**Product**
A bench station for tightening nuts: a six-axis collaborative robot arm that carries an electric nutrunner, with the nutrunner's own controller beside it.

**Who needs it**
Assembly plants that run the station themselves, beside people, and pay for every repair and lost shift. Fitters now tighten these nuts by hand, with sore wrists and no record.

**What it must do**
- Carry 5 kg at the arm's tool flange.
- Reach upright bolts 750 mm from the base axis, 0 to 200 mm above the mounting surface.
- Tighten to 40 N m and record each result. Most bolts stand upright, some lie level. Workpieces offer nothing to brace a tool against.
- Run nuts down at 1,200 rpm.
- Accept nuts whose height varies by 15 mm.
- Turn each arm axis at 150°/s and repeat within ±0.1 mm.
- If power fails at rest, hold the load. The tool may sink 40 mm.

**Limits**
- Arm alone: 25 kg at most.
- Bench space for all fixed parts: 1,000 mm wide, 1,500 mm deep.
- Arm sealed to IP54 against dust and oil splash.
- ISO 10218-1 and ISO/TS 15066.

**What it connects to**
- Tools: ISO 9409-1-50-4-M6 flange; 12.7 mm square drive to ISO 1174.
- Arm foot: four M8 on a 132 mm circle.
- The plant's control box: 48 V (200 W on average; 6 A, 12 A for seconds), RS-485 and a two-channel 24 V stop.
- 230 V mains for the nutrunner.

**Service**
- One fitter with hand tools exchanges a complete axis drive within an hour.
- Wearing parts can be bought and changed singly.

**Business**
- 2,000 stations a year.
- A premium product: uptime counts for more than purchase price, but cost still matters.
- The maker machines, paints and assembles in house. Its suppliers cover casting, forging, extrusion, sheet metal, stamping, plastics, rubber, composites, sintering, gears, motors and electronics.

**Design reasoning**

**1. What loads the arm**

Link masses are estimates: upper arm 8.1 kg, forearm 2.9, wrists 2.7, flange 0.4.
- Shoulder, tool at 750 mm, elbow up: (8.1×0.12 + 2.9×0.46 + 2.7×0.60 + 0.4×0.69 + 5×0.74) × 9.81 ≈ 78 N m.
- Shoulder, fully stretched: (8.1×0.21 + 2.9×0.67 + 2.7×0.82 + 0.4×0.90 + 5×0.97) × 9.81 ≈ 109 N m.
- Tightening: the reaction goes into the wrist, as there is nothing to brace against.

**2. Links long enough for an upright tool**

The upper arm is 425 mm and the forearm 392.2 mm between axes. With the socket 200 mm above the plate, wrist 1 stands 395 mm above the shoulder. That leaves √(817² − 395²) = 715 mm forward. With the 133 mm side offset and 147 mm from wrist 2 to the spindle, the bolt can lie 874 mm out.

**3. Two joint sizes, not one**

Six equal joints would need fewer spares. But a large joint weighs some 2.4 kg more than a small one, so three at the wrist would bring the arm from about 20.6 to 28 kg. I use three large and three small modules of one design: frameless motor, 100:1 strain wave gear and crossed roller bearing, all on one hollow axis. Offset motors with belts would add a wearing part and widen the housings.

At 3,000 rpm the gear gives 180°/s.

| Axis | Needs | Steady / peak |
|---|---|---|
| Base | no weight; tightening reaction up to 45 N m | 105 / 150 N m |
| Shoulder | 78, stretched 109 N m | 105 / 150 N m |
| Elbow | about 46 N m | 105 / 150 N m |
| Wrists 1, 2 | about 10 N m with 5 kg | 14 / 28 N m |
| Wrist 3 | little; the tool hangs near its axis | 14 / 28 N m |

The large motor sets its joint's limit: 1.4 × 100 × 0.75 = 105 N m. In the small joint the gear does, at 14 N m average. The crossed roller bearings are 60 × 90 × 13 and 30 × 55 × 10 mm.

**4. 40 N m through a 14 N m wrist**

Steady tightening would overload the wrist gear. A reaction bar needs a stop at every bolt, and a large joint at wrist 2 adds mass where it hurts most. So the spindle turns steadily up to 13 N m, or less where the tool's weight already takes part of the wrist's 14, then pulses for 6 ms at a time, 50 ms apart. The inertia of tool and wrist takes part of each blow. Of a 45 N m pulse I estimate that the gear feels 31 to 35 N m; it bears 36 repeatedly. That margin is thin, and the wrist's motor peaks at 28, so the joint may give a little in each pulse. Both need a trial.

**5. Spindle across the flange**

In line with wrist 3, the 574 mm long tool would have its middle about 387 mm from wrist 2: 4.3 × 9.81 × 0.387 = 16 N m when level, over the 14 available. An angle bracket (10 mm upright, 12 mm shelf) sets the spindle across, 47 mm before the flange. The weight then asks 6 to 7 N m.

**6. The nutrunner**

- Motor and two planetary stages: 0.9 × 16 = 14 N m steady and 3.2 × 16 = 51 peak, before losses. I rate it 13 and 45 N m; a nut that turns freely runs down at up to 1,500 rpm.
- The ring gear stands on a gauged tube, 18 mm outside and 15 inside. It sees 45 × 15/16 = 42 N m, or 71 MPa in shear: a clear signal, far below the yield of 42CrMo4.
- The spindle slides 25 mm on a 14 mm hexagon shaft against a spring of about 11 to 25 N, so nut height needs no correction by the arm.

**7. Holding without power**

A spring drops a pin between the three arms of a star wheel on each motor shaft. The star slips between dry linings, so the gear is spared the blow. Large brakes slip at 2.2 N m or more, which is 220 N m at the joint by ratio. From rest, a joint turns at most 1.2° before the pin catches: a third of a shaft turn, if the pin first lands on an arm. Stretched out with an upright tool, shoulder, elbow and wrist 1 add up to 0.021 × (964 + 539 + 147) ≈ 35 mm at the tool.

Then the linings slip until the fall is spent. Without gear friction, that stretches each turn by slip torque / (slip torque − load): 220 / (220 − 109) = 1.98 at the shoulder, 220 / (220 − 46) = 1.26 at the elbow and, as small brakes slip at 0.3 N m, 30 / (30 − 10) = 1.5 at wrist 1. The tool then sinks 0.021 × (964 × 1.98 + 539 × 1.26 + 147 × 1.5) ≈ 59 mm. At 750 mm the shoulder bears 78 N m, and it is 0.021 × (740 × 1.55 + 500 × 1.26 + 147 × 1.5) ≈ 42 mm.

**8. Joints that come off in the plant**

Bolted flanges need a ring of screws that a fitter can reach all round. I use toothed rims, drawn together by two half clamps with two screws. Sixteen teeth carry the torque. One is wider and holds a pin, so a link fits one way only. There are ten such connections. Clamps are aluminium, except at the forearm's root, where the smaller rim carries the elbow's load: that pair is S355 steel.

**9. Wires inside, tool cable outside**

The 48 V and RS-485 bus runs from board to board through hollow shafts with 12 and 6 mm bores. A slip ring in wrist 3 feeds the tool board, which reads the flange's force sensor. The nutrunner's 10 mm cable can't pass a 6 mm bore. It runs outside in clips, with a service loop at each joint.

**10. Controller**

Display and keys stand before the plate, on a stand that lets them tilt 8° either way. The servo drive and a braking resistor are in the same case, with a heat sink on its back. The stop circuit cuts the arm's 48 V and the spindle's drive together.

**Making it, at 2,000 stations a year**

- Housings and elbow bend: A356, gravity die cast. A sand core forms the angled wire room, which a steel core couldn't leave. Bearing, gear and front motor bearing seats are bored in one clamping.
- Arm tubes: drawn 6061, skimmed to 86 and 74 mm. At 150 N m the upper one bears under 10 MPa, so stiffness sets its size. Forged flares are bonded on.
- Foot: forged and machined. Output flanges: turned from 7075, as their 4.4 and 3.4 mm webs carry the tilting moment.
- Seal tracks: stainless 420, hardened and ground. Shafts, bearing discs, pin bushes and the nutrunner's nose, gear case and top: turned.
- Brake stars: blanked. Brake pins: cold headed, with rolled threads and sawn slots.
- Caps, controller front, side cover and lenses: injection moulded, with draft. Brass sleeves take the screws' force where caps and cover are held.
- Motor case, controller case and heat sink: extruded. Plate and stand: laser cut.
- Bought: gears, motors, bearings, seals, encoders, solenoids, slip ring, connectors, display, power module and fasteners.

**Assembly and service**

1. Bond the stator into its housing; fit rotor, rear plate and standoffs.
2. Fit wave generator, then cup and circular spline, then the output with its bearing and seal.
3. Add brake, encoders and board, and test the joint.
4. Bolt the foot to the plate and clamp the links on from the base outward, feeding the bus through.
5. Fit caps, bracket, nutrunner and controller; dress the tool cable.

To exchange a joint, the fitter opens its cap, draws the bus contacts from their plugs and releases its clamps. Circlips, screws and a nut hold the wearing parts. A bonded brake pin could only be changed with its board, so it screws into the solenoid's plunger by a slot in its tip, and a flat keeps the plunger from turning. A bonded resolver rotor would shut in the nutrunner's upper motor bearing, so a screw and a washer hold it; once it has been off, its zero is set anew. There are two exceptions. Stators are bonded for heat and stiffness, so a burnt one costs its housing too. The brake's solenoid is soldered to the board, and is changed with it.

**Check against the brief**

- 5 kg payload: met as drawn at the 750 mm working radius, by estimate: 78 of 105 N m at the shoulder, 46 of 105 at the elbow and about 10 of 14 at the wrists. Fully stretched, the shoulder needs 109 N m against 105 steady, so software keeps the arm from dwelling there. The nutrunner and bracket already take 4.3 kg.
- Reach 750 mm: the links allow 874 mm at the worst height; whether the limit on sink leaves 750 is to be tested.
- 40 N m, upright bolts: to be tested for the life of wrist 2's gear.
- 40 N m, level bolts: missed in some poses. The tool's weight adds up to 7 N m at wrist 2, and up to 10 at wrist 1, which takes the reaction of bolts that point across the arm. Only straight over or under the axis that takes the reaction does the weight add nothing. Even there the gear's 31 to 35 N m against 36 are an estimate, so full torque waits for the trial. The small joint, and so all three wrists, needs the next larger gear, with housing and motor to match. It must bear well over 35 + 10 = 45 N m repeatedly, as a stiffer gear takes more of each pulse.
- Torque record: measured by the gauged tube and sent over the network; to be tested.
- 1,200 rpm: met, 1,500.
- 15 mm nut height: met; the 25 mm of float leave 10 for the nut's own travel.
- 150°/s: met, 180.
- ±0.1 mm: to be tested. The 19-bit output encoder resolves 0.01 mm at 817 mm.
- Load held without power: met by estimate; the large brakes slip at 220 N m against 109, the small ones at 30 against 10.
- Sink of 40 mm: to be tested at 750 mm with the tool upright, where the sum gives 42 before gear friction is taken off. If friction doesn't bring it under 40, the large brake stars need a fourth arm. Their joints then turn 0.9°, and the tool sinks 0.0157 × (740 × 1.55 + 500 × 1.26) + 0.021 × 147 × 1.5 ≈ 33 mm. The pin, which takes 4.5 ms to drop, must then be quicker, as a gap passes in under 4 ms at 3,000 rpm. Missed at full stretch: up to 59 with the tool upright, and more with it level. Software bars poses in which turn and slip, reckoned with the measured friction, let the socket sink more than 40 mm; that costs reach, most of all at level bolts.
- Arm of 25 kg: about 20.6 estimated as drawn. The larger wrist joints may add 4.4 kg between them; their weight, and the shoulder's load with it, has to be worked out.
- Bench space: met, 837 by about 1,300 mm.
- IP54, ISO 10218-1 and ISO/TS 15066: to be tested.
- Interfaces: met. Flange, square drive, foot circle and supplies are as given. The arm's average draw of 200 W is to be tested.
- One-hour exchange: to be tested.
- Wearing parts singly: met for the arm's bearings, seals, gears, brake stars, brake pins, linings, slip ring and boards, and for the nutrunner's bearings, gears, spring, spindle bush and cable; missed for stators and for the brake's solenoid. The solenoid must plug in and also be screwed to the board, as the brake's spring would push it off; the board's layout has to be worked out for both. For the buyer: may stator and housing be one spare part?
- Cost: not costed; this has to be worked out before release.

One more weak spot: at the ends of wrist travel the tool cable would bend to about 25 mm, where 50 to 75 is advised. As this cable feeds the nutrunner's motor beside people, software limits the wrists' travel to where it keeps to the advised radius; these limits are to be measured on the first arm. Programs that work at those limits all day still need a cable trial.

The model that follows has neither the larger wrist joints nor the solenoid that plugs in. Both hold up its release, as do the software's limits until they are measured.

design.py (build123d, millimetres) builds the pieces and their assembly, and ends with product, the parts list, where each made piece names the folder of its shop programs. Its other words: bodies: what moves as one, the first standing still; joins: how the copies of a body hold; joints: a tree, each at 0 in the pose drawn; stops: copies that meet at the end of a range; couples: gears, screws, belts and cables; springs: their two ends; order: each copy with the way it comes from, and how far; show: about six seconds of the product at work; stands: false if it is held, hung or bolted down; mounted: what a wall, door or bench holds; yearly: how many are made in a year; spec: the ratings, loads, sizes and flows of such a product; drives: what moves each axis; tools: tool points with their payload; harnesses: wires and cables with their ends, holds and runs, cut to length. Part 1 of 5:

FILE: design.py
"""Tightening station: a six-axis collaborative arm of 5 kg payload on a plate, a straight nutrunner with a floating spindle, and its controller on a stand before the plate."""
import functools
import math

from build123d import *


class Sizes:
    """A set of named sizes."""

    def __init__(self, **sizes):
        vars(self).update(sizes)


# ---------------------------------------------------------------- axes and pose
SHOULDER_HEIGHT = 162.5
UPPER_ARM = 425
FOREARM = 392.2
UPPER_SIDE, FORE_SIDE, WRIST_SIDE = 138, 7, 133.3  # upper tube, forearm and wrist 2, sideways from the base axis
WRIST_RISE = 99.7
FLANGE_REACH = 99.6
POSE = {"base": 29, "shoulder": -65, "elbow": -51, "wrist 1": 65.5, "wrist 2": 64, "wrist 3": 0}  # from the arm standing straight up
TRAVEL, SPEED, RATIO = 360, 180, 100  # each joint's own travel; software limits, not stops, keep arm, tool and its cable clear of each other and of the plate

# ---------------------------------------------------------------- fits and threads
PRESS, SEAT, SLIP, BOND = 0.01, 0.004, 0.015, 0.025  # on the radius: interference, that of a ball bearing's seat, play of a pilot, glue line
LEAD_IN, DOWEL, DOWEL_PLAY = 0.4, (4, 12), 0.02
DOWEL_HOLE = DOWEL[0] + DOWEL_PLAY
LIMITER, KNURL = {2: (2.2, 3.2), 3: (3.2, 4.5)}, 0.03  # brass sleeves that take the screws' force off the plastics: bore and hole; their knurl, on the radius
CONTACT_WASHER = {3: (3.1, 6.2, 0.5), 4: (4.1, 8.2, 0.8)}  # on each earth terminal
LUG_T = {3: 0.8, 4: 1}
PITCH = {2: 0.4, 2.5: 0.45, 3: 0.5, 4: 0.7, 5: 0.8, 6: 1, 8: 1.25}
CLEAR = {2: 2.4, 2.5: 2.9, 3: 3.4, 4: 4.5, 5: 5.5, 6: 6.6, 8: 8.5}
HEAD = {2: 3.8, 2.5: 4.5, 3: 5.5, 4: 7, 5: 8.5, 6: 10, 8: 13}
KEY = {2: 1.5, 2.5: 2, 3: 2.5, 4: 3, 5: 4, 6: 5, 8: 6}

# ---------------------------------------------------------------- clamped connections
# A toothed and a recessed rim meet at z = 0, and two half clamps draw them together. Radii, but for d
TEETH, FLANK = 16, math.tan(math.radians(30))
FACE_GAP, TIP_GAP, FLANK_PLAY, KEY_TOOTH = 0.1, 0.25, 0.04, 0.6
KEY_PLAY = 0.2  # a pin stands half out of the one wider tooth; unless it finds its hole, it holds the rims too far apart for the clamps to go on
BAND_T, CLAMP_SPLIT, CLAMP_PLAY = 1.5, 0.5, 0.35
TAPE_T, TAPE_SET = 1.2, 0.8  # foam tape over the seam, free and under the clamp
LARGE_RIM = Sizes(name="Large", d=116, width=13, rim=46, neck=42.5, bore=39, land=2.2, tooth=1.5, half=4.2, screw=4, screw_r=51, seat=7.5, length=16, sink=8, gap=5, pin=(2, 8))
MEDIUM_RIM = Sizes(name="Medium", d=96, width=10, rim=37.5, neck=35.2, bore=32.5, land=1.8, tooth=1.2, half=3.5, screw=4, screw_r=42, seat=6, length=16, sink=7.6, gap=5, pin=(1.5, 8))
SMALL_RIM = Sizes(name="Small", d=76, width=8, rim=28.5, neck=26.3, bore=23.5, land=1.5, tooth=0.9, half=2.7, screw=3, screw_r=32.3, seat=7, length=16, sink=6, gap=4, pin=(1.5, 6))

# ---------------------------------------------------------------- joint modules
# Origin where the side port's axis crosses the joint's, z toward the cap
RIM_SLOPE = 25
LEAD_SLOT, LEAD_Y = 6, -4  # way for the motor's leads through the tower
GASKET_T, GASKET_SET = 2, 1.5  # free thickness, and the gap for it along z
STANDOFF, CAP_POST, BOARD_T, DISC_T, WEB_T, REAR_T, REAR_SPIGOT = 14, 8, 1.6, 3, 8, 3, 2
DISC_PILOT, DISC_SPIGOT, SHIM_T = 1.5, 2.5, 0.2  # the shims are picked to nip each ring of the output bearing by 0.05
SEAL_TRACK_T, SEAL_LIP = 1.5, 0.3  # wall of the hardened ring under the lip seal, and the lip's interference on the radius
FLANGE_ROOT, TRACK_CHAMFER = 0.8, 1  # radius on which the output flange's web runs into its journal, and the chamfer by which the seal track clears it
LINING_T, LINING_W, STAR_T, WAVE_T, HUB_T, STAR_ARMS = 1, 6, 1.5, 0.6, 1, 3
PIN_D, PIN_STROKE, SOLENOID, READER = 3, 2.5, (10, 11, 14), (3.6, 6, 3)
PIN_GUIDE, PIN_COLLAR, PIN_SHANK, PIN_STEM, BUSH_RIM = 6, 2, 21, 4, 0.5
PIN_SLOT, PLUNGER_FLAT = 0.8, 1.6  # width and depth of the slot in the pin's tip; distance of the plunger's flat from its axis
TUBE_NUT_T, TUBE_PITCH, GROMMET_LIP, CLIP_WALL, CLIP_JAW = 2, 0.5, 0.8, 0.8, 2
CAP_WALL, CAP_LIP, CAP_BEVEL, CAP_FLOOR, CAP_SCOOP = 2.2, (0.9, 2.5), 2, 2, 6.6
CAP_PAD_ANGLES, CAP_PAD_SPAN, CAP_PAD_TOP = (144, 192), 24, 32  # two raised fields on the tall side of the small caps


def module(**sizes):
    """The sizes of one joint module, with the levels that follow from them, from the output face up to the cap screws."""
    j = Sizes(**sizes)
    j.r = j.rim.d / 2
    j.mate = j.mouth - j.rim.width / 2
    j.roller_z = j.mouth + j.ring_t
    j.disc_z = j.roller_z + j.roller[2]
    j.cup_z = j.disc_z + DISC_T
    j.hollow_z = j.cup_z + j.boss[2] + 2 - j.cup_screw[1]
    j.spline_z = j.cup_z + j.cup_length
    j.web_z = j.spline_z + j.spline_w
    j.motor_z = j.web_z + WEB_T
    j.stack_z = j.motor_z + 1 + j.winding
    j.spigot_z = j.stack_z + j.stack + j.winding + 1
    j.plate_z = j.spigot_z + REAR_SPIGOT
    j.deck = j.plate_z + REAR_T
    j.front_z, j.rear_z = j.motor_z - j.ball[2], j.deck - 1.5 - WAVE_T - j.ball[2]
    j.collar_z = j.motor_z - j.ball_flange[1]
    j.star_z = j.deck + 0.5 + LINING_T
    j.encoder_z = j.star_z + STAR_T + LINING_T + j.disc_spring.fitted
    j.clip_z = j.encoder_z + HUB_T
    j.shaft_z, j.shaft_top = j.spline_z - j.clip.t - 1.5, j.clip_z + j.clip.t + 1.5
    j.steady_z = j.shaft_top - 0.5 - j.steady[2]
    j.board_z = j.deck + STANDOFF
    j.track_z = j.board_z - READER[2] - 0.5
    j.board_top = j.board_z + BOARD_T
    j.post_top = j.board_top + CAP_POST
    j.tube_z, j.tube_top = j.hollow_z - j.cup_screw[0], j.track_z + TUBE_NUT_T + 0.2
    j.tube_r, j.board_hole = j.steady[0] / 2, j.steady[0] - 1
    j.cup_screws = circle_of(j.cup_screw_r, j.screws)
    j.cup_dowels, j.cup_dowel_hole = circle_of(j.cup_dowel_r, 2, 180 / j.screws), j.cup_dowel[0] + 0.05  # H12, for spring pins ISO 8752
    j.journal_r = j.seal[0] / 2 - SEAL_TRACK_T
    j.posts = [polar(j.post_r, a) for a in j.post_angles]
    j.pin_at = polar(j.pin_r, j.pin_angle)
    j.clip_at = (j.flat + CLIP_WALL + j.clip_d / 2, j.clip_y)
    return j


def polar(r, angle):
    return r * math.cos(math.radians(angle)), r * math.sin(math.radians(angle))


def circle_of(r, count, start=0):
    return [polar(r, start + 360 * k / count) for k in range(count)]


LARGE = module(
    name="Large", rim=LARGE_RIM, mouth=-64, wall=3.5, port_r=57.2, blend=8, rim_z=33, cap_top=67, cap_round=12, floor=3, gear_wall=50,
    ring_t=7, ring_screw_r=50.5, screw=4, screws=8, ring_screw=10, seal=(70, 80, 5), roller=(60, 90, 13), shim=75, hollow_r=22, flange_web=4.4,
    gear=25, gear_limits=(140, 204, 369), spline_r=42.5, spline_w=10, spline_screw_r=37.5, spline_screws=12, spline_screw=16,
    cup_r=31.75, cup_length=21.8, boss=(20, 40, 6), cup_screw_r=15, cup_screw=(6, 20), cup_dowel_r=17, cup_dowel=(4, 18),
    stator_r=35, stack=20, winding=4, gap_r=25.5, rotor_r=20, ball=(30, 42, 7), ball_flange=(45, 1.5), shaft_r=12.5, across=23.5, tube=(16, 2), steady=(15, 21, 4),
    disc_spring=Sizes(t=0.6, free=1.4, fitted=0.8, newtons=215), clip=Sizes(d=25, t=1.2, groove=23.9, width=3, lug=4.4, gap=4, hole=2),  # DIN 471
    post_r=48, post_angles=(42, 138, 222, 318), pin_r=29, pin_angle=90, pin_d=5, collar_d=10, star_root=21, star_arm=6, track_r=(13, 21), board_r=47, flat=41, clip_y=20, rated=105, peak=150,
    sockets={"tube": (-33, 0), "port": (24.5, 10), "motor": (24.5, -8)}, bus_d=3.2, clip_d=3.5)
SMALL = module(
    name="Small", rim=SMALL_RIM, mouth=-48, wall=3, port_r=37.5, blend=6, rim_z=22.5, cap_top=58, cap_round=8, floor=1, gear_wall=30.5,
    ring_t=5, ring_screw_r=31.7, screw=3, screws=6, ring_screw=8, seal=(38, 46, 4), roller=(30, 55, 10), shim=42, hollow_r=12.5, flange_web=3.4,
    gear=14, gear_limits=(14, 36, 70), spline_r=25, spline_w=6, spline_screw_r=22, spline_screws=6, spline_screw=12,
    cup_r=17.8, cup_length=18.5, boss=(11, 23, 4), cup_screw_r=8.5, cup_screw=(4, 16), cup_dowel_r=9.2, cup_dowel=(3, 14),
    stator_r=25, stack=8, winding=4, gap_r=17.5, rotor_r=13, ball=(17, 26, 5), ball_flange=(28, 1), shaft_r=7.5, across=14, tube=(10, 2), steady=(8, 12, 3.5),
    disc_spring=Sizes(t=0.35, free=0.9, fitted=0.6, newtons=45), clip=Sizes(d=15, t=1, groove=14.3, width=2.2, lug=3.6, gap=3.3, hole=1.7),  # DIN 471
    post_r=29.5, post_angles=(60, 180, 300), pin_r=21, pin_angle=120, pin_d=3, collar_d=7, star_root=15, star_arm=4, track_r=(8.5, 14.5), board_r=32, flat=26.5, clip_y=14.5, rated=14, peak=28,
    sockets={"tube": (-20, 7), "port": (14.2, 7.6), "motor": (14.5, -6.5), "slip ring": (-10, -7.5)}, bus_d=2.8, clip_d=3.2)
LARGE_PORT = UPPER_SIDE + LARGE.mate  # from the joint's axis to the face where the port meets its neighbour
SHORT_PORT = WRIST_RISE + SMALL.mate
LONG_PORT = WRIST_SIDE - FORE_SIDE + SMALL.mate
CAP_ROWS = ((0, 0), (0.2, 0.04), (0.4, 0.1), (0.58, 0.18), (0.74, 0.29), (0.87, 0.45), (0.96, 0.69), (1, 1))  # share of the height, share of cap_round
SOCKET_PEGS = [(-3.75, -2.54), (3.75, -2.54)]  # of the Nano-Fit socket by which the bus leaves a wrist's board
SLIP_RING_D, SLIP_RING_H, SLIP_RING_SCREW, SLIP_RING_CORE, SLIP_RING_GRIP = 12.5, 12, 9, 5.6, -5

# ---------------------------------------------------------------- foot, tubes, elbow, tool flange
PLATE_T, PLATE_X, PLATE_CORNER, PLATE_BEVEL = 12, (-97, 740), 10, 0.5
PLATE_Y = (-820, 260)
BENCH_HOLES = [(x, y) for x in (PLATE_X[0] + 20, PLATE_X[1] - 20) for y in (PLATE_Y[0] + 20, PLATE_Y[1] - 20)]  # for M8, against the base joint's torque
FOOT_R, FOOT_SKIRT, FOOT_HOLLOW = 75.5, 12, 52
FOOT_H = SHOULDER_HEIGHT + LARGE.mate
FOOT_BOLT_R, FOOT_SEAT, FOOT_POCKET = 66, 24, (75, 16.5)  # four M8 on 132; pocket centre and radius
FOOT_BOLTS, FOOT_DOWELS = circle_of(FOOT_BOLT_R, 4, 45), circle_of(FOOT_BOLT_R, 2)
GLAND_FACE, GLAND_Z, GLAND_SPOT = 70, 20, 32  # at the foot's back; the spot face takes a socket spanner
EARTH_FACE, EARTH_ANGLE, EARTH_Z, EARTH_POCKET = 71, -112, 8, (16, 9)  # the arm's earth terminal, beside the gland
BOND_R, BOND_ANGLE, BOND_POCKET = 60, -20, (12, 6)  # the robot cable's earth screw, in a pocket under the foot
UPPER_TUBE_R, FORE_TUBE_R = 43, 37
FLARE, FLARE_COLLAR, FLARE_LIP = 30, 4, 0.7  # length behind the clamp, its straight part, and what its end stands over the tube
FLARE_FLOOR, TUBE_STEP = 6, 0.5  # floor of its socket, and what is turned off the tube's end to go in
UPPER_TUBE = UPPER_ARM - 2 * LARGE_PORT
BEND_HEIGHT, BEND_REACH, BEND_WALL = UPPER_SIDE - FORE_SIDE + LARGE.mate, 67, 4
FORE_END, FORE_SPIGOT = 9, 16  # bonded end ring
FORE_PIN, FORE_PIN_R = (2, 10), 34.8  # it clocks the ring on the tube, and so wrist 1 to the elbow
FORE_SLOT = FORE_PIN[1] - FORE_END + SMALL_RIM.width / 2 + 0.5
FORE_TUBE = FOREARM - BEND_REACH - SHORT_PORT - FORE_END
FLANGE_H = FLANGE_REACH + SMALL.mate
FLANGE_R, FLANGE_BORE = 37.5, 34
ISO_R, ISO_STEP, ISO_RECESS, ISO_BOLT_R = 31.5, 6.5, (15.75, 6), 25  # ISO 9409-1-50-4-M6
ISO_BOLTS = circle_of(ISO_BOLT_R, 4, 45)
SENSOR = Sizes(ledge=12.5, hub=(20, 27), spokes=(20, 25.5), hub_r=12, window_r=17.5, ring_r=24, spoke_w=8, root=1.5, screw_r=7.5, thread=9.3, board_screw_r=20.3, board_r=23)
SENSOR_DOWELS = [polar(8.5, angle) for angle in (0, 90)]  # they clock the tool flange one way only, and carry its torque
SOCKET_Z, SOCKET_FLAT, ISO_SINK = 22, (24, 0.5), 7.4  # M8 tool socket, length and depth of the flat on which it stands; countersinks in the face
FLANGE_SEAL_Z = 6  # O-ring of 1.5, squeezed by a sixth
TOOL_SOCKETS = {"bus": (0, 0), "gauges": (-7.5, 0), "tool": (7.5, 0)}  # on the tool board
GAUGE_NETS = ["+3V3", *(f"GAUGE{k}" for k in range(8)), "GND"]
TOOL_NETS = ["AIN2", "AIN3", "TI0", "TI1", "TOOL_12V", "TO1", "TO0", "GND"]

# ---------------------------------------------------------------- nutrunner
# z along the spindle from the height of wrist 3, x away from the tool flange
TOOL_OFFSET, TOOL_RATIO, FLOAT = 47, 16, 25
UPRIGHT_T, UPRIGHT_R, UPRIGHT_HOLE, UPRIGHT_SCREW_Y = 10, 38, 25, 31
UPRIGHT_SPARE, UPRIGHT_BEVEL = circle_of(ISO_BOLT_R, 2, 90), 0.8
SHELF_Z, SHELF_T, SHELF_NOSE, SHELF_CORNER, SHELF_BORE = -32, 12, 35, 14, 17
TOOL_BOLTS, TOOL_FLANGE_R, TOOL_WASHER = circle_of(27.5, 4, 45), 34, (6.4, 12, 1.6)
NOSE_R, NOSE_BORE, NOSE_FLOOR, NOSE_TOP, NOSE_BEARING_Z = 24, 21.5, 20, 86, -34
NOSE_SEAM, GREASE_ANGLE, GREASE_Z = (8, 11), 264, -10
GEAR_CASE_R, GEAR_CASE = 28.5, (68, 105)
GEAR_R, GEAR_Z, GEAR_SCREW_R, TRANSDUCER_SCREW_R = 21, (60, 95), 17.5, 16.2
CASE_R, CASE_BORE, CASE_Z, CASE_FLOOR, FLUTE_STEP, FLUTE_DEPTH = 27, 21, (92, 237), 120, 12, 1.2
STRIP_ANGLE, STRIP_HOLES = 258, [118 + 17.5 * k for k in range(7)]
TOOL_STATOR_Z = (152, 220)
TOP_R, TOP_BORE, TOP_Z, TOP_FLOOR = 25, 17, (227, 287), 239
TOP_SEAM, TOP_SPOT = (274, 275), (10, 1.8)
MOTOR_HOLE, MOTOR_WAY_R = 5, 14.2  # for the motor's sleeved leads
RESOLVER_WASHER = (3.2, 9, 0.8)  # it reaches past the chamfer in the resolver rotor's bore
LAMP, LAMP_Z, LAMP_ANGLES, LAMP_SEAT = (19, 12, 3), 249, (30, 120, 300), 20
NARROW_LAMP, NARROW_ANGLES = (5, 12, 2), (168, 252)  # on both sides of the side cover
LAMP_WINDOWS = [(LAMP, angle) for angle in LAMP_ANGLES] + [(NARROW_LAMP, angle) for angle in NARROW_ANGLES]
HEAD_Z, HEAD_R, HEAD_TIP_R, HEAD_REACH, HEAD_FLOOR, LID_T = (296, 314.5), 24, 18, 44, 6, 1.5
HEAD_ANGLE, COVER_ANGLE, NECK_FLATS = 66, 210, (125, 305)
HEAD_WALL, HEAD_THREAD, HEAD_EARTHS = 5.5, 24, [(17, 8.5), (17, -8.5)]
COUPLING = 23  # M23 hybrid connectors, at both ends of the tool cable
HEAD_LOCK_ANGLE, HEAD_LOCKS = -78, ((0, HEAD_R, 13), (HEAD_REACH, HEAD_TIP_R, HEAD_THREAD / 2))  # set screws on neck and socket: x, radius outside, radius that they bear on
PLUG_D, PLUG_LENGTH, PLUG_SCREWS, BOOT_LENGTH = 26, 80, (106, (20, 70)), 40  # the screws' angle, and their places along the plug
LID_SCREWS = [(HEAD_WALL / 2 - HEAD_R, 0), (40, 16), (40, -16)]
COVER_W, COVER_WALL, COVER_R, COVER_Z, COVER_SCREW_Z = 28, 2, (21, 47), (140, 281), (167, 224)
COVER_DRAFT, RATING_PLATE, RATING_PLATE_V = 1.5, (131, 14, 1), 15.5  # on the cover's flank, where u runs along the spindle and v away from it
PLATE_SCREWS, TRIM_SCREW, TRIM_PLUG = [(272, 19), (191, 11.5), (149, 19)], [(167, 18)], [(157, 17)]
FLANK_HOLES = ((PLATE_SCREWS, LIMITER[2][1]), (TRIM_SCREW, LIMITER[3][1]), (TRIM_PLUG, 4))
WIRE_HOLE_Z, WIRE_HOLE_D, GAUGE_WAY_R = (146, 257.5), (6.5, 7.5), 16  # into the side cover, wide enough for the plugs
# Three unevenly spaced cone points clock each joint of the body. Their dimples lie a little to one side, so that they draw its faces together.
SET_SCREWS = {"nose": (80, NOSE_R, -0.1), "case": (99, NOSE_R, 0.1), "top": (232, CASE_BORE, 0.1), "neck": (268, TOP_BORE, 0.1)}  # height, radius of the spigot, offset of the dimples
SET_SIZE, SET_ANGLES, SET_POINT, SET_TIP, DIMPLE = 4, (75, 165, 315), 1.1, 1.4, (3.8, 1.2, 1.6)  # the dimple's mouth
GEAR_DOWELS, GEAR_SCREW_SEAT = circle_of(GEAR_SCREW_R, 2, COVER_ANGLE + 117), GEAR_Z[1] - 4  # dowels carry the tightening torque from ring gear to nose
UPRIGHT_DOWEL_Y = 24  # and two more from shelf to upright
TOOL_EARTH_Z, TOOL_EARTH_SEAT = 232.5, CASE_R - 0.3  # under the side cover
SLEEVE_Z, SLEEVE_R, SLEEVE_BORE, SLEEVE_FLANGE_T, BUSH_LENGTH = -158, (17, 19), 14, 9, 30
SPINDLE_R, SPINDLE_Z, SPINDLE_BORE, SPINDLE_HEX, SPINDLE_PIN_Z = 12, (-212, -112), 8.5, 14, -204
HEX_PLAY, ANVIL_PLAY = 0.2, 0.12
SPINDLE_PLAY = 0.1  # pressing the bush in takes 0.04 of it and the nickel 0.01, which leaves 0.05 to run
SPINDLE_HEAD_R, SLEEVE_THROAT = 12.9, 13  # the head passes the throat, so that the bush is pressed in first, on a mandrel
ANVIL_TOP, SQUARE, DRIVE_Z, DRIVE_PIN_Z, SOCKET_TIP = -190, 12.7, (-231, -215), -223, -258  # ISO 1174 square drive
CABLE_D = 10
CLIP_X, CLIP_ANGLE, CLIP_REACH = -10, 60, 14
# The cable has a service loop at each joint, long enough for its whole travel. Clips on the far side of three housings (angle, height, turn) and on the plate (x, y, turn)
HOUSING_CLIPS = {"wrist 3": (-150, -20, 100), "wrist 2": (-80, -20, -175), "base": (-120, -20, -60)}
PLATE_CLIPS = [(350, 0, -120), (620, -600, 180)]
CLIP_THREAD = 6
STRAP_X, STRAP_GRIP = {"upper": 150, "fore": 155}, 0.1

# ---------------------------------------------------------------- tightening controller
# Origin in the middle of its face, x to the right, y up, z toward the user
CONTROLLER_AT, CONTROLLER_TURN, CONTROLLER_LEAN = (547, -1002, 125), -19.5, 8
FRONT, FRONT_CORNER, FRONT_DEPTH, FRONT_WALL = (160, 262), 12, 30, 2.5
PANEL, PANEL_Y, PANEL_SINK = (120, 199), 20.5, 2.5
SCREEN, SCREEN_Y = (88, 152), 26
KEY_SIZE, KEYS = 15, [(17.4 * (k - 2.5), -67) for k in range(6)]
LAMPS = [(-45 + 30 * k, 113) for k in range(4)]
SWITCH_AT, USB_WELL, USB_AT, MINI_USB_AT = (-49, -95), (0, -98), (9.5, -98), (-11, -98)
PANEL_BOARD_Z, PANEL_BOSSES = -17.5, [(-54, 85), (54, 85), (-54, -50), (54, -50), (-28, -88), (30, -88)]
PANEL_SOCKETS = {"drive": (30, -48), "display": (45, 30)}  # on the back of the panel board
BOX, BOX_CORNER, BOX_WALL, BOX_Z, BACK_T = (143, 259), 6, 4, (-160, -20), 2
BOX_STEP = 1  # milled off all round where the front goes over, as the extrusion's own size strays too far
BOX_PORTS = [(x * (BOX[0] / 2 - 8.5), y * (BOX[1] / 2 - 8.5)) for x in (-1, 1) for y in (-1, 1)]
FRONT_SCREW_X, FRONT_SCREW_Z = 45, -25
OUTLETS = {"tool": (-16, -52, 24), "mains": (-26, -110, 12), "stop": (-2, -136, 12), "net": (47, -48, 20)}  # in the underside: x, z, thread
SINK, SINK_Y, SINK_FINS, FIN_PITCH = (114, 230, 70), -13, 9, 13.75
SINK_BASE, SINK_COVER_T, SINK_COVER_GAP, SINK_COVER_SCREWS = 8, 2, 0.5, circle_of(90, 2)
DRIVE_SCREWS = [(side * x, y) for x, y in ((34.4, -52), (48.1, 20), (48.1, 90)) for side in (-1, 1)]  # between the fins
SERVO_BOARD, SERVO_BOARD_Y, SERVO_POST = (116, 174), 25, 12
POWER_MODULE, POWER_AT, POWER_SCREWS_APART, POWER_ROWS = (44.4, 22, 5.4), (-27.5, -17), 39.3, 25.2  # SDIP-25L, behind the board
POWER_SCREWS = [(POWER_AT[0] + side * POWER_SCREWS_APART / 2, POWER_AT[1]) for side in (-1, 1)]
POWER_LEGS = (-20.6, -15.9, -11.2, -6.5, 0, 6.5, 11.2, 15.9, 20.6)  # the row of thick ones
RESISTOR, RESISTOR_FOOT, RESISTOR_AT = (49.1, 14.2, 14.8), (28, 2.5), (2 * FIN_PITCH, -105)  # braking resistor in an HS50 housing, on the back below the board
RESISTOR_HOLES = [(side * 39.7 / 2, side * 21.4 / 2) for side in (-1, 1)]
RESISTOR_SCREWS = [(RESISTOR_AT[0] + x, RESISTOR_AT[1] + y) for x, y in RESISTOR_HOLES]
NETWORK_AT = (44, 66)
BACK_STUDS, CASE_STUD = [(-48.1, -85), (48.1, -75), (6.9, -78)], (45, -110)  # earth studs: for the cord, the wire to the case and the tool; in the underside (x, z)
STUD_RELIEF = 8.5  # holes in the heat sink for the heads of the back's studs
PIVOT_RIB, KNOB_THREAD = (7.5, 16), 14  # ribs give the pivot screws their thread, and the lower screw ports the knobs theirs
STAND_BACK, STAND_BASE, STAND_T, CHEEK_T = 130, (168, 150), 6, 3
STAND_BASE_Y = -45  # the base's middle, from the cheeks
CHEEK_W, CHEEK_FOOT, CHEEK_TOP, CHEEK_CORNER, PIVOT_Z, KNOB_Z = 50, 30, 212, 14, 198, 117
PIVOT_SHOULDER, PIVOT_HEAD, PIVOT_THREAD, PIVOT_PLAY = (7, 4), (11, 2.7), 7, 0.3  # DIN 923 M5
LEAN_TRAVEL, KNOB_SLOT, KNOB_D = 8, 5.5, 18  # the knobs' studs run in arcs, so far to each side
STAND_BOLTS = [(x, y) for x in (-54, 54) for y in (-14, 14)]
STAND_BENCH_HOLES = [(x, STAND_BASE_Y + y) for x in (-66, 66) for y in (-60, 0)]  # for M6

UP = (Align.CENTER, Align.CENTER, Align.MIN)
DOWN = (Align.CENTER, Align.CENTER, Align.MAX)


# ================================================================ features that many pieces share
def profile(*corners, plane=Plane.XZ):
    """A closed sketch through corners (u, v), (u, v, chamfer) or (u, v, 0, radius)."""
    with BuildSketch(plane) as sketch:
        Polygon(*[c[:2] for c in corners], align=None)
        for c in corners:
            corner = sketch.vertices().sort_by_distance((*c[:2], 0))[0] if len(c) > 2 else None
            if len(c) == 3:
                chamfer(corner, c[2])
            elif len(c) == 4:
                fillet(corner, c[3])
    return sketch.sketch


def ring_section(r0, r1, z0, z1):
    return profile((r0, z0), (r1, z0), (r1, z1), (r0, z1))


def turned(section):
    with BuildPart() as piece:
        revolve(section, Axis.Z)
    return piece.part


def above(z):
    return Plane.XY.offset(z)


def radial(r, angle, z):
    """The plane that touches a cylinder about Z; its y runs along Z."""
    return Plane((*polar(r, angle), z), (*polar(1, angle + 90), 0), (*polar(1, angle), 0))


def holes(plane, points, d, depth):
    """Holes that go from a plane against its normal; with a negative depth, along it."""
    with Locations(plane), Locations(*points):
        Cylinder(d / 2, abs(depth), align=DOWN if depth > 0 else UP, mode=Mode.SUBTRACT)


def tapped(plane, points, size, depth):
    """Blind threads, drilled three pitches deeper."""
    holes(plane, points, size, depth)
    holes(plane, points, size - PITCH[size], depth + math.copysign(3 * PITCH[size], depth))


def countersinks(plane, points, d):
    with Locations(plane), Locations(*points):
        Cone(d / 4, d / 2, d / 4, align=DOWN, mode=Mode.SUBTRACT)


def pad(plane, points, size, corner=0):
    """A sketch of rectangles, with round corners if a radius is given."""
    with BuildSketch(plane) as sketch, Locations(*points):
        RectangleRounded(*size, corner) if corner else Rectangle(*size)
    return sketch.sketch


def hexagon(z, across):
    with BuildSketch(above(z)) as sketch:
        RegularPolygon(across / 2, 6, major_radius=False)
    return sketch.sketch


def two_flats(z, d, across):
    """A sketch of the bore for a shaft with two flats."""
    with BuildSketch(above(z)) as sketch:
        Circle(d / 2)
        Rectangle(across, 2 * d, mode=Mode.INTERSECT)
    return sketch.sketch


CENTRE = [(0, 0)]


# ================================================================ clamped connections
def rim_corners(c, z=0, way=1):
    """The outside of a V rim, from its face to the end of its neck; the piece lies on the side that way points to."""
    root = c.land + (c.rim - c.neck) * FLANK
    return [(r, z + way * h) for r, h in ((c.rim, FACE_GAP), (c.rim, c.land), (c.neck, root), (c.neck, c.width / 2))]


def toothed_rim_corners(c, z=0, way=1):
    """The same, turned out to the tips of its teeth."""
    return [(c.bore, z - way * c.tooth), (c.rim, z - way * c.tooth), *rim_corners(c, z, way)[1:]]


def tooth_half(c, k):
    return c.half + (KEY_TOOTH if k % TEETH == 0 else 0)


def key_at(c):
    return [((c.bore + c.neck) / 2, 0)]


@functools.cache
def recesses(c):
    """What is cut out of a recessed rim."""
    deep = c.tooth + TIP_GAP
    with BuildPart() as cut:
        for k in range(TEETH):
            half = tooth_half(c, k) + FLANK_PLAY
            vee = profile((-half, 0), (half, 0), (half - deep / FLANK, deep), (deep / FLANK - half, deep), plane=radial(c.bore - 1, 360 * k / TEETH, 0))
            extrude(vee, c.rim - c.bore + 2)
        with Locations(*key_at(c)):
            Cylinder((c.pin[0] + KEY_PLAY) / 2, deep + c.pin[1] / 2, align=UP)
    return cut.part


@functools.cache
def tooth_gaps(c):
    """What is cut away between the teeth of a toothed rim."""
    tip = c.tooth + 0.1
    with BuildPart() as cut:
        revolve(ring_section(c.bore - 0.5, c.rim + 0.5, -tip, FACE_GAP), Axis.Z)
        for k in range(TEETH):
            top, root = tooth_half(c, k) - tip / FLANK, tooth_half(c, k) + FACE_GAP / FLANK
            tooth = profile((-top, -tip), (top, -tip), (root, FACE_GAP), (-root, FACE_GAP), plane=radial(c.bore - 2, 360 * k / TEETH, 0))
            extrude(tooth, c.rim - c.bore + 4, mode=Mode.SUBTRACT)
        with Locations(above(c.pin[1] / 2 - c.tooth)), Locations(*key_at(c)):
            Cylinder(c.pin[0] / 2 + BOND, c.pin[1], align=DOWN)
    return cut.part


def clamp_section(c):
    side, lip, groove, outside = c.width / 2 - CLAMP_PLAY, c.neck + 0.5, c.rim + TAPE_SET, c.d / 2 - BAND_T
    mouth, floor = c.land + (c.rim - lip) * FLANK, c.land + (c.rim - groove) * FLANK
    return profile((lip, -side), (outside, -side, 0.3), (outside, side, 0.3), (lip, side), (lip, mouth), (groove, floor), (groove, -floor), (lip, -mouth))


def half_clamp(c):
    """One end takes a screw's head and the other its thread, so that both halves are alike. M3 screws get 1 N m, and M4 get 3, or 3.5 in the medium clamp,
    which is of steel. The rims then stay shut up to 236 N m (large), 227 (medium) and 64 (small) at least."""
    with BuildPart() as clamp:
        revolve(clamp_section(c), Axis.Z, 180)
        split(bisect_by=Plane.XZ.offset(-CLAMP_SPLIT), keep=Keep.BOTTOM)
        holes(Plane.XZ, [(c.screw_r, 0)], CLEAR[c.screw], c.seat)
        holes(Plane.XZ.offset(-c.seat), [(c.screw_r, 0)], c.sink, c.d / 2)
        with BuildSketch(Plane.YZ.offset(c.screw_r + 1)), Locations((c.seat + c.d / 4, 0)):  # takes off the counterbore's feather edge
            SlotOverall(c.d / 2, c.gap)
        extrude(amount=c.sink, mode=Mode.SUBTRACT)
        tapped(Plane.XZ, [(-c.screw_r, 0)], c.screw, c.length - c.seat + 1.5)
    return clamp.part


def seam_tape(c):
    wide, narrow = c.land - 0.1, c.land - TAPE_SET * FLANK
    return turned(profile((c.rim, -wide), (c.rim + TAPE_T, -narrow), (c.rim + TAPE_T, narrow), (c.rim, wide)))


def band_section(c):
    side = c.width / 2 - 0.2
    return profile((c.d / 2 - BAND_T - 0.1, -side), (c.d / 2 + 0.2, -side, 0, 0.8), (c.d / 2 + 0.2, side, 0, 0.8), (c.d / 2 - BAND_T - 0.1, side))


# ================================================================ joint modules: made pieces
def rim_plane(j, lift=0):
    """The slanted face on which the cap sits."""
    return Plane(Pos(0, 0, j.rim_z + lift) * Rot(0, -RIM_SLOPE, 0))


def port_plane(port):
    """The mating face of a side port; its z points into the piece."""
    return Plane((port, 0, 0), (0, 0, 1), (-1, 0, 0))


@functools.cache
def housing_skin(j):
    """Barrel and side port with their blend, both longer than any housing."""
    with BuildPart() as skin:
        Cylinder(j.r, 4 * j.r, rotation=(0, 0, 180))
        with Locations(Plane.YZ):
            Cylinder(j.port_r, 120, rotation=(0, 0, 90), align=UP)
        fillet([e for e in skin.edges() if e.geom_type not in (GeomType.LINE, GeomType.CIRCLE)], j.blend)
    return skin.part


def housing_room(j, port, stock=0):
    """The cored room round the motor, which leads the wires from under the cap out through the port."""
    screw_end = j.roller_z + j.ring_screw + 4
    with BuildPart() as room:
        with Locations(Plane.YZ.offset(0.45 * j.r)):
            Cylinder(j.port_r - j.wall, port - j.rim.width / 2 - j.wall - 1.5 - 0.45 * j.r, align=UP)
            Cylinder(j.rim.bore - stock, port, align=UP)
        revolve(profile((0, -j.r), (j.r - 1, -j.r), (j.r - 1, screw_end), (j.gear_wall, screw_end + 2), (j.gear_wall, j.floor), (0, j.floor)), Axis.Z, mode=Mode.SUBTRACT)
        revolve(profile((0, j.floor), (j.r - j.wall, j.floor, 0, 1.5), (j.r - j.wall, j.cap_top), (0, j.cap_top)), Axis.Z)
    return room.part


def motor_tower(j, stock=0):
    """The sleeve that holds the stator, with a boss for each standoff."""
    with BuildPart() as tower:
        with BuildSketch(above(j.floor)) as plan:
            Circle(j.stator_r + j.wall)
            for angle in j.post_angles:
                with Locations(polar(j.post_r - 5, angle)):
                    SlotCenterToCenter(10, 7, rotation=angle)
            fillet([v for v in plan.vertices() if abs(math.hypot(v.X, v.Y) - j.stator_r - j.wall) < 0.01 and abs(v.Y) > 0.01], 2)
        extrude(amount=j.plate_z + stock - j.floor)
    return tower.part


def housing_bores(j):
    """Radius and far end of each step of the bore: from the output side, and from the cap side. The front motor bearing stops on its own flange,
    so its seat runs through, and is bored in one clamping with those of circular spline and output bearing."""
    from_output = [(j.r - 2, j.roller_z), (j.roller[1] / 2, j.disc_z + SHIM_T), (j.spline_r + 0.5, j.spline_z + 2), (j.spline_r, j.web_z), (j.ball[1] / 2 - SEAT, j.motor_z)]
    from_cap = [(j.stator_r + BOND, j.stack_z), (j.stator_r - 1.2, j.motor_z), (j.ball_flange[0] / 2 + 0.5, j.collar_z)]
    return from_output, from_cap


def clip_seat(joint):
    return radial((SMALL if "wrist" in joint else LARGE).r, *HOUSING_CLIPS[joint][:2])


def housing(j, port, clip):
    c, face = j.rim, port_plane(port)
    from_output, from_cap = housing_bores(j)
    with BuildPart() as body:
        add(housing_skin(j))
        split(bisect_by=rim_plane(j), keep=Keep.BOTTOM)
        split(bisect_by=above(j.mouth + 1.1), keep=Keep.TOP)
        split(bisect_by=face.offset(FACE_GAP), keep=Keep.TOP)
        add(face * turned(profile(*rim_corners(c), (c.d, c.width / 2), (c.d, FACE_GAP))), mode=Mode.SUBTRACT)
        add(housing_room(j, port), mode=Mode.SUBTRACT)
        add(motor_tower(j))
        for r, z in from_output:
            holes(above(z), CENTRE, 2 * r, z - j.mouth)
        for r, z in from_cap:
            holes(above(j.plate_z), CENTRE, 2 * r, j.plate_z - z)
        for r, z, way in ((j.roller[1] / 2, j.roller_z, 1), (j.stator_r + BOND, j.plate_z, -1), (j.ball[1] / 2 - SEAT, j.collar_z, -1)):
            revolve(profile((0, z), (r + LEAD_IN, z), (r, z + way * LEAD_IN), (0, z + way * LEAD_IN)), Axis.Z, mode=Mode.SUBTRACT)
        add(face * recesses(c), mode=Mode.SUBTRACT)
        extrude(pad(above(j.stack_z + j.stack), [(j.stator_r + 1, LEAD_Y)], (8, LEAD_SLOT)), j.winding + 3, mode=Mode.SUBTRACT)
        tapped(above(j.roller_z), circle_of(j.ring_screw_r, j.screws, 180 / j.screws), j.screw, -j.ring_screw)
        tapped(above(j.web_z), circle_of(j.spline_screw_r, j.spline_screws), j.screw, -7.5)
        tapped(above(j.plate_z), j.posts, 3, 8)
        tapped(clip_seat(clip), CENTRE, 4, CLIP_THREAD)
    return body.part


def output_flange_section(j):
    c, journal, seat, top, bore = j.rim, j.journal_r + 3 * PRESS, j.roller[0] / 2 + PRESS, j.disc_z - DISC_PILOT, j.tube_r + 0.25
    back = j.mouth - 0.4
    dish = back - j.flange_web
    return profile(*toothed_rim_corners(c, j.mate)[:-1], (c.neck, back), (journal, back, 0, FLANGE_ROOT), (journal, j.roller_z, LEAD_IN), (seat, j.roller_z), (seat, top, LEAD_IN),
                   (bore, top, LEAD_IN), (bore, j.hollow_z), (j.hollow_r, j.hollow_z, 0, 0.4), (j.hollow_r, dish, 1), (c.bore, dish))


def output_flange(j):
    with BuildPart() as flange:
        revolve(output_flange_section(j), Axis.Z)
        add(Pos(0, 0, j.mate) * tooth_gaps(j.rim), mode=Mode.SUBTRACT)
        holes(above(j.disc_z), j.cup_screws, CLEAR[j.cup_screw[0]], j.disc_z - j.hollow_z)
        holes(above(j.disc_z), j.cup_dowels, j.cup_dowel_hole, j.disc_z - j.hollow_z)
    return flange.part


def seal_track_section(j, stock=0):
    """The lip seal runs on this ring, which is hardened and plunge ground. Pressed onto the output flange, it grows to the seal's size."""
    bore, track, low, high = j.journal_r - stock, j.seal[0] / 2 - 3 * PRESS + stock, j.mouth - 0.4, j.roller_z - 0.2
    return profile((bore, low, TRACK_CHAMFER + stock), (track, low), (track, high, 0.8 + stock), (bore, high))


def seal_ring_section(j):
    seat, pilot = j.seal[1] / 2, j.r - 2.06
    return profile((seat, j.mouth, LEAD_IN), (j.r - 0.2, j.mouth, 0.2), (j.r - 0.2, j.mouth + 1), (pilot, j.mouth + 1), (pilot, j.roller_z, LEAD_IN),
                   (seat - 1, j.roller_z), (seat - 1, j.mouth + j.seal[2]), (seat, j.mouth + j.seal[2]))


def seal_ring(j):
    """Clamps the output bearing's outer ring, and carries the lip seal."""
    screws = circle_of(j.ring_screw_r, j.screws, 180 / j.screws)
    with BuildPart() as ring:
        revolve(seal_ring_section(j), Axis.Z)
        holes(above(j.mouth), screws, CLEAR[j.screw], -j.ring_t)
        holes(above(j.mouth), screws, HEAD[j.screw] + 0.5, -j.screw)
    return ring.part


def bearing_disc_section(j):
    bore, pilot, spigot, edge = j.tube_r + BOND, j.roller[0] / 2 - SLIP, j.boss[0] / 2 - SLIP, j.roller[0] / 2 + 4
    return profile((bore, j.disc_z - DISC_PILOT), (pilot, j.disc_z - DISC_PILOT, 0.3), (pilot, j.disc_z + SHIM_T), (edge, j.disc_z + SHIM_T), (edge, j.cup_z, 0.3), (spigot, j.cup_z),
                   (spigot, j.cup_z + DISC_SPIGOT, 0.3), (bore, j.cup_z + DISC_SPIGOT))


def bearing_disc(j):
    """Seats on the output flange, holds the output bearing's inner ring, and centres the flexspline. The two pilots alone centre the stack, and the screws
    (M6 at 15 N m, M4 at 4.5) carry its torque by friction. Two spring pins through all three back them up, and give by 0.15 where the holes don't quite meet."""
    with BuildPart() as disc:
        revolve(bearing_disc_section(j), Axis.Z)
        holes(above(j.cup_z), j.cup_screws, CLEAR[j.cup_screw[0]], 2 * DISC_T)
        holes(above(j.cup_z), j.cup_dowels, j.cup_dowel_hole, 2 * DISC_T)
    return disc.part


def clip_groove(j, z):
    """Corners of the groove for a circlip, from z upward."""
    top = z + j.clip.t + 0.1
    return [(j.shaft_r, z), (j.clip.groove / 2, z), (j.clip.groove / 2, top), (j.shaft_r, top)]


def motor_shaft_section(j):
    bore, end, journal, collar, drum = j.tube[0] / 2 + 0.5, j.shaft_r, j.ball[0] / 2 + SEAT, j.ball[0] / 2 + 1.4, j.rotor_r - BOND
    step, seat = j.star_z - LINING_T, j.steady[1] / 2 + SEAT
    return profile((bore, j.shaft_z, 0.3), (end, j.shaft_z, LEAD_IN), *clip_groove(j, j.spline_z - j.clip.t), (end, j.web_z), (journal, j.web_z, 0.3), (journal, j.motor_z), (collar, j.motor_z),
                   (collar, j.stack_z - 2), (j.rotor_r + 1.5, j.stack_z - 2, 0.3), (j.rotor_r + 1.5, j.stack_z), (drum, j.stack_z), (drum, j.stack_z + j.stack, LEAD_IN),
                   (collar, j.stack_z + j.stack), (collar, j.rear_z), (journal, j.rear_z), (journal, step, 0.2), (end, step), *clip_groove(j, j.clip_z - 0.1), (end, j.shaft_top, 0.3),
                   (seat, j.shaft_top, 0.3), (seat, j.steady_z - 1), (bore, j.steady_z - 1))


def motor_shaft(j):
    """Hollow; two flats at one end drive the wave generator, and two at the other the brake's linings and the encoder ring."""
    with BuildPart() as shaft:
        revolve(motor_shaft_section(j), Axis.Z)
        for low, high in ((j.shaft_z, j.web_z), (j.star_z - LINING_T, j.shaft_top)):
            extrude(pad(above(low), circle_of(j.across / 2 + 2, 2), (4, 2 * j.shaft_r)), high - low, mode=Mode.SUBTRACT)
    return shaft.part


def rear_plate_section(j):
    seat, pilot, edge = j.ball[1] / 2, j.stator_r, j.post_r + 3.8
    return profile((seat, j.rear_z, LEAD_IN), (seat + 2.5, j.rear_z), (seat + 2.5, j.spigot_z), (pilot, j.spigot_z, LEAD_IN), (pilot, j.plate_z), (edge, j.plate_z), (edge, j.deck, 0.3),
                   (seat - 2.5, j.deck), (seat - 2.5, j.deck - 1.5), (seat, j.deck - 1.5))


def rear_plate(j):
    with BuildPart() as plate:
        revolve(rear_plate_section(j), Axis.Z)
        split(bisect_by=Plane.YZ.offset(j.flat), keep=Keep.BOTTOM)  # the wires come up here
        holes(above(j.deck), j.posts, CLEAR[3], REAR_T)
        holes(above(j.deck), [j.pin_at], 2 * j.pin_d, j.deck - j.spigot_z)
    return plate.part


def pin_bush_section(j):
    """Guides the brake pin, and spreads the star's blow over the rear plate."""
    bore, seat, top = j.pin_d / 2 + 0.05, j.pin_d + 2 * PRESS, j.deck + BUSH_RIM
    return profile((bore, j.spigot_z), (seat, j.spigot_z, 0.3), (seat, j.deck), (j.pin_d + 0.7, j.deck), (j.pin_d + 0.7, top), (bore, top))


def star_outline(j):
    """Round-ended arms on a hub; the pin stands midway between two. At 3000 rpm a gap takes 5.4 ms to pass, and the large pin's collar is right down in 4.5."""
    tip = j.pin_r - j.pin_d / 2 - 0.6
    with BuildSketch() as outline:
        Circle(j.star_root)
        with PolarLocations(tip / 2, STAR_ARMS, j.pin_angle + 180 / STAR_ARMS):
            SlotOverall(tip, j.star_arm)
        fillet([v for v in outline.vertices() if abs(math.hypot(v.X, v.Y) - j.star_root) < 0.01 and abs(v.Y) > 0.01], 2)
    return outline.sketch


def brake_star(j):
    with BuildPart() as star:
        extrude(star_outline(j), STAR_T)
        holes(Plane.XY, CENTRE, 2 * j.shaft_r + 0.15, -STAR_T)
    return star.part


def brake_pin_section(j):
    """The tip, at z = 0, stays in its bush. The collar catches the star and seats the spring; an arm that only grazes it lifts it by its chamfer.
    The stem screws into the solenoid's plunger."""
    guide, collar, r, seat, top = j.pin_d / 2, j.collar_d / 2, PIN_D / 2, PIN_GUIDE + PIN_COLLAR, PIN_SHANK + PIN_STEM
    return profile((0, 0), (guide, 0, LEAD_IN), (guide, PIN_GUIDE), (collar, PIN_GUIDE, LEAD_IN), (collar, seat), (r, seat), (r, PIN_SHANK), (1, PIN_SHANK), (1, top, 0.3), (0, top))


def brake_pin(j):
    """A screwdriver turns it by the slot in its tip, once the board is off."""
    with BuildPart() as pin:
        revolve(brake_pin_section(j), Axis.Z)
        extrude(pad(Plane.XY, CENTRE, (2 * j.pin_d, PIN_SLOT)), PIN_SLOT, mode=Mode.SUBTRACT)
    return pin.part


BRAKE_SPRING = Sizes(wire=0.3, outer=4.6, coils=6, free=15, fitted=10.1)
FLOAT_SPRING = Sizes(wire=1.6, outer=22, coils=14, free=95, fitted=NOSE_BEARING_Z - 2 - SPINDLE_Z[1])


def coil_spring(s):
    return turned(ring_section(s.outer / 2 - s.wire, s.outer / 2, 0, s.fitted))


def drive_board(j):
    with BuildPart() as board:
        with BuildSketch() as plan:
            Circle(j.board_r)
            for angle in j.post_angles:
                with Locations(polar(j.post_r - 4, angle)):
                    SlotCenterToCenter(8, 7.8, rotation=angle)
            fillet([v for v in plan.vertices() if abs(math.hypot(v.X, v.Y) - j.board_r) < 0.01 and abs(v.Y) > 0.01], 1)
            with Locations((j.flat + 10, 0)):
                Rectangle(20, 2 * j.board_r, mode=Mode.SUBTRACT)
        extrude(amount=BOARD_T)
        holes(Plane.XY, CENTRE, j.board_hole, -BOARD_T)
        holes(Plane.XY, j.posts, 3.2, -BOARD_T)
        holes(Plane.XY, [j.pin_at], BRAKE_SPRING.outer + 1, -BOARD_T)
        if j is SMALL:
            holes(Plane.XY, circle_of(SLIP_RING_SCREW, 2, 90), 2.2, -BOARD_T)
            holes(Plane((*j.sockets["tube"], 0)), SOCKET_PEGS, 1.7, -BOARD_T)
    return board.part


def slanted_disc(r, z, slope):
    """A slanted face that looks like a circle from along Z."""
    with BuildSketch(Plane(Pos(0, 0, z) * Rot(0, -math.degrees(math.atan(slope)), 0))) as sketch:
        Ellipse(r * math.hypot(1, slope), r)
    return sketch.sketch


def cap_dome(j, wall=0):
    """The cap's outer body, from the slanted rim to the level top; with a wall, the room inside."""
    slope, rim = math.tan(math.radians(RIM_SLOPE)), j.rim_z + GASKET_SET + (-1 if wall else 1)
    with BuildPart() as dome:
        loft([slanted_disc(j.r - wall - inset * (j.cap_round - 0.7 * wall), rim + h * (j.cap_top - wall - rim), slope * (1 - h)) for h, inset in CAP_ROWS])
    return dome.part


def cap_pads(j):
    with BuildPart() as pads:
        for angle in CAP_PAD_ANGLES:
            revolve(profile((j.r - 2, 0), (j.r + 0.7, 0), (j.r - 0.4, CAP_PAD_TOP), (j.r - 2, CAP_PAD_TOP), plane=Plane.XZ.rotated((0, 0, angle))), Axis.Z, CAP_PAD_SPAN)
        split(bisect_by=rim_plane(j, GASKET_SET + 2), keep=Keep.TOP)
    return pads.part

def cap_scoops(j, wall=0):
    """The wells of the screws, which run out through the cap's shoulder; with a wall, their bosses."""
    with BuildPart() as scoops:
        for angle in j.post_angles:
            with BuildSketch(above(j.post_top + CAP_FLOOR - wall)), Locations(polar(j.post_r + 6, angle)):
                SlotCenterToCenter(12, CAP_SCOOP + 2 * wall, rotation=angle)
            extrude(amount=12, taper=-2)
    return scoops.part


def cap_outside(j):
    slope, lip, seat = math.tan(math.radians(RIM_SLOPE)), j.r + CAP_LIP[0], j.rim_z + GASKET_SET
    with BuildPart() as body:
        loft([slanted_disc(r, seat + h, slope) for r, h in ((lip, 0), (lip, CAP_LIP[1]), (lip - CAP_BEVEL, CAP_LIP[1] + CAP_BEVEL))], ruled=True)
        add(cap_dome(j))
        if j is SMALL:
            add(cap_pads(j))
        add(cap_scoops(j), mode=Mode.SUBTRACT)
    return body.part


def cap_room(j):
    """The inside of the cap, less a boss for each screw that is joined to the wall."""
    with BuildPart() as room:
        add(cap_dome(j, CAP_WALL))
        add(cap_scoops(j, CAP_FLOOR), mode=Mode.SUBTRACT)
    return room.part


def cap(j):
    with BuildPart() as shell:
        add(cap_outside(j))
        add(cap_room(j), mode=Mode.SUBTRACT)
        holes(above(j.post_top), j.posts, LIMITER[3][1], -CAP_FLOOR)
    return shell.part


def gasket(j):
    """Closed-cell foam, flat in its own plane; the cap squeezes it by a third."""
    lean = math.radians(RIM_SLOPE)
    with BuildPart() as ring:
        with BuildSketch():
            Ellipse((j.r + 0.2) / math.cos(lean), j.r + 0.2)
            Ellipse((j.r - 2.8) / math.cos(lean), j.r - 2.8, mode=Mode.SUBTRACT)
        extrude(amount=GASKET_T)
    return ring.part


def wire_tube_section(j):
    """Keeps the wires off the motor shaft, and turns the output encoder. One shoulder stands on the bearing disc; a nut clamps the steady bearing and the encoder ring on the other."""
    body, low, high = j.tube[0] / 2, j.cup_z + DISC_SPIGOT, j.steady_z
    return profile((body - j.tube[1], j.tube_z), (j.tube_r, j.tube_z, 0.3), (j.tube_r, low), (body, low), (body, high), (j.tube_r, high), (j.tube_r, j.tube_top, 0.3), (body - j.tube[1], j.tube_top))


# ================================================================ joint modules: bought pieces
def circular_spline(j):
    with BuildPart() as ring:
        revolve(profile((j.cup_r + 0.15, j.spline_z), (j.spline_r - PRESS, j.spline_z), (j.spline_r - PRESS, j.web_z, 0.5), (j.cup_r + 0.15, j.web_z)), Axis.Z)
        holes(above(j.web_z), circle_of(j.spline_screw_r, j.spline_screws), j.screw + 0.5, j.spline_w)
    return ring.part


def flexspline(j):
    bore, boss, top, floor = j.boss[0] / 2, j.boss[1] / 2, j.web_z - 0.6, j.cup_z + 1.5
    with BuildPart() as cup:
        revolve(profile((bore, j.cup_z, 0.5), (boss, j.cup_z), (boss, floor), (j.cup_r, floor, 0, 1.5), (j.cup_r, top), (j.cup_r - 0.6, top), (j.cup_r - 0.6, floor + 0.6, 0, 0.9),
                        (boss, floor + 0.6), (boss, j.cup_z + j.boss[2]), (bore, j.cup_z + j.boss[2])), Axis.Z)
        holes(above(j.cup_z), j.cup_screws, j.cup_screw[0], -j.boss[2])
        holes(above(j.cup_z), j.cup_dowels, j.cup_dowel_hole, -j.boss[2])
    return cup.part


def wave_generator(j):
    """The cam with its thin ball bearing. It is a light press fit on the shaft's round, with a little play at the flats, and has two holes for a puller."""
    edge, hub = j.cup_r - 0.7, j.ball[0] / 2 + 1  # cam and cup are oval, and the cup's teeth mesh at two places
    with BuildPart() as cam:
        revolve(profile((0, j.spline_z), (edge, j.spline_z, 0.5), (edge, j.web_z - 0.8), (edge - 3.5, j.web_z - 0.8), (edge - 3.5, j.web_z - 2.5), (hub, j.web_z - 2.5), (hub, j.web_z), (0, j.web_z)), Axis.Z)
        extrude(two_flats(j.spline_z, 2 * (j.shaft_r - PRESS), j.across + 2 * SLIP), j.spline_w, mode=Mode.SUBTRACT)
        holes(above(j.web_z), circle_of(hub + 2, 2), 3, j.spline_w)
    return cam.part


def roller_ring(j, outer):
    # The rollers are drawn with the inner ring, and the outer ring's halves as one
    bore, outside, pitch = j.roller[0] / 2, j.roller[1] / 2, (j.roller[0] + j.roller[1]) / 4
    middle, vee = j.roller_z + j.roller[2] / 2, j.roller[2] / 4
    seat, race = (outside, pitch + 0.15) if outer else (bore, pitch - 0.15)
    return turned(profile((seat, j.roller_z, 0.6), (race, j.roller_z), (race, middle - vee), (race + vee, middle), (race, middle + vee), (race, j.disc_z), (seat, j.disc_z, 0.6)))


def raceway(r, span, width):
    return [(r, width / 2 - 0.22 * span), (r - 0.2 * span, width / 2, 0, 0.2 * span), (r, width / 2 + 0.22 * span)]


def ball_inner(size):
    bore, span, width = size[0] / 2, (size[1] - size[0]) / 2, size[2]
    return turned(profile((bore, 0, 0.3), (bore + 0.32 * span, 0), *raceway(bore + 0.32 * span, span, width), (bore + 0.32 * span, width), (bore, width, 0.3)))


def ball_outer(size, flange=None):
    """The outer ring, with the balls and the two seals; a flange has a diameter and a thickness."""
    edge, span, width = size[1] / 2, (size[1] - size[0]) / 2, size[2]
    ring, seal = edge - 0.27 * span, edge - 0.68 * span + 0.05
    back = [(edge, width - flange[1]), (flange[0] / 2, width - flange[1]), (flange[0] / 2, width)] if flange else [(edge, width, 0.3)]
    return turned(profile((seal, 0.3), (ring, 0.3), (ring, 0), (edge, 0, 0.3), *back, (ring, width), (ring, width - 0.3), (seal, width - 0.3), *raceway(seal, span, width)[::-1]))


def lip_seal(j):
    lip, edge, top = j.seal[0] / 2 - 0.1, j.seal[1] / 2 + 0.1, j.mouth + j.seal[2]  # the rubber jacket is sold 0.2 over its bore
    return turned(profile((lip + 0.7, j.mouth), (edge, j.mouth), (edge, top, 0.5), (edge - 1.2, top), (edge - 1.2, j.mouth + 1), (lip + 1.6, j.mouth + 1), (lip + 1.4, top - 0.5),
                          (lip + 0.5, top - 0.5), (j.seal[0] / 2 - SEAL_LIP, top - 1.5)))


def stator(j):
    """The laminated stack, with eighteen slots."""
    with BuildPart() as stack:
        revolve(ring_section(j.gap_r, j.stator_r, j.stack_z, j.stack_z + j.stack), Axis.Z)
        with Locations(above(j.stack_z)), PolarLocations((j.gap_r + j.stator_r - 1) / 2, 18):
            Box(j.stator_r - j.gap_r - 3.4, j.gap_r / 5, j.stack, align=UP, mode=Mode.SUBTRACT)
    return stack.part


def windings(j):
    with BuildPart() as copper:
        for z, way in ((j.stack_z, -1), (j.stack_z + j.stack, 1)):
            revolve(profile((j.gap_r + 0.6, z), (j.stator_r - 2, z), (j.stator_r - 2, z + way * j.winding, 1), (j.gap_r + 0.6, z + way * j.winding, 1)), Axis.Z)
        with Locations(above(j.stack_z)), PolarLocations((j.gap_r + j.stator_r - 1) / 2, 18):
            Box(j.stator_r - j.gap_r - 3.6, j.gap_r / 5 - 0.2, j.stack, align=UP)
    return copper.part


def rotor(j):
    return turned(profile((j.rotor_r, j.stack_z, 0.5), (j.gap_r - 0.6, j.stack_z), (j.gap_r - 0.6, j.stack_z + j.stack), (j.rotor_r, j.stack_z + j.stack)))


def motor_encoder(j):
    """Dished, so that its track lies level with that of the output encoder; the disc spring holds it against the circlip."""
    inner, outer = j.track_r[1] - 2.5, j.track_r[1] + 2.5
    with BuildPart() as ring:
        revolve(profile((0, j.encoder_z), (outer, j.encoder_z), (outer, j.track_z), (inner, j.track_z), (inner, j.clip_z), (0, j.clip_z)), Axis.Z)
        extrude(two_flats(j.encoder_z, 2 * (j.shaft_r + SEAT), j.across + 2 * SLIP), HUB_T, mode=Mode.SUBTRACT)
    return ring.part


def output_encoder(j):
    """Its hub stands on the steady bearing's inner ring. What run-out is left is mapped once against the motor's encoder."""
    bore, hub, edge, seat = j.tube_r + SEAT, j.tube_r + 0.6, j.track_r[0] + 2.5, j.steady_z + j.steady[2]
    return turned(profile((bore, seat), (hub, seat), (hub + 0.5, j.track_z - 1.5), (edge, j.track_z - 1.5), (edge, j.track_z), (bore, j.track_z)))


def tube_nut(j):
    with BuildPart() as body:
        extrude(hexagon(j.track_z, 2 * j.tube_r + 2), TUBE_NUT_T)
        holes(above(j.track_z), CENTRE, 2 * j.tube_r, -TUBE_NUT_T)
    return body.part


def friction_washer(j):
    with BuildPart() as lining:
        Cylinder(j.shaft_r + LINING_W, LINING_T, align=UP)
        extrude(two_flats(0, 2 * j.shaft_r + 0.3, j.across + 0.1), LINING_T, mode=Mode.SUBTRACT)
    return lining.part


def bus_grommet(j):
    """Sits in the board's middle hole and grips the bus on the joint's axis, so that no twist reaches the plug."""
    bore, waist, low, high = j.bus_d / 2, j.board_hole / 2, j.board_z - GROMMET_LIP, j.board_top + GROMMET_LIP
    return turned(profile((bore, low, 0.5), (waist + GROMMET_LIP, low), (waist + GROMMET_LIP, j.board_z), (waist, j.board_z), (waist, j.board_top), (waist + GROMMET_LIP, j.board_top),
                          (waist + GROMMET_LIP, high), (bore, high, 0.5)))
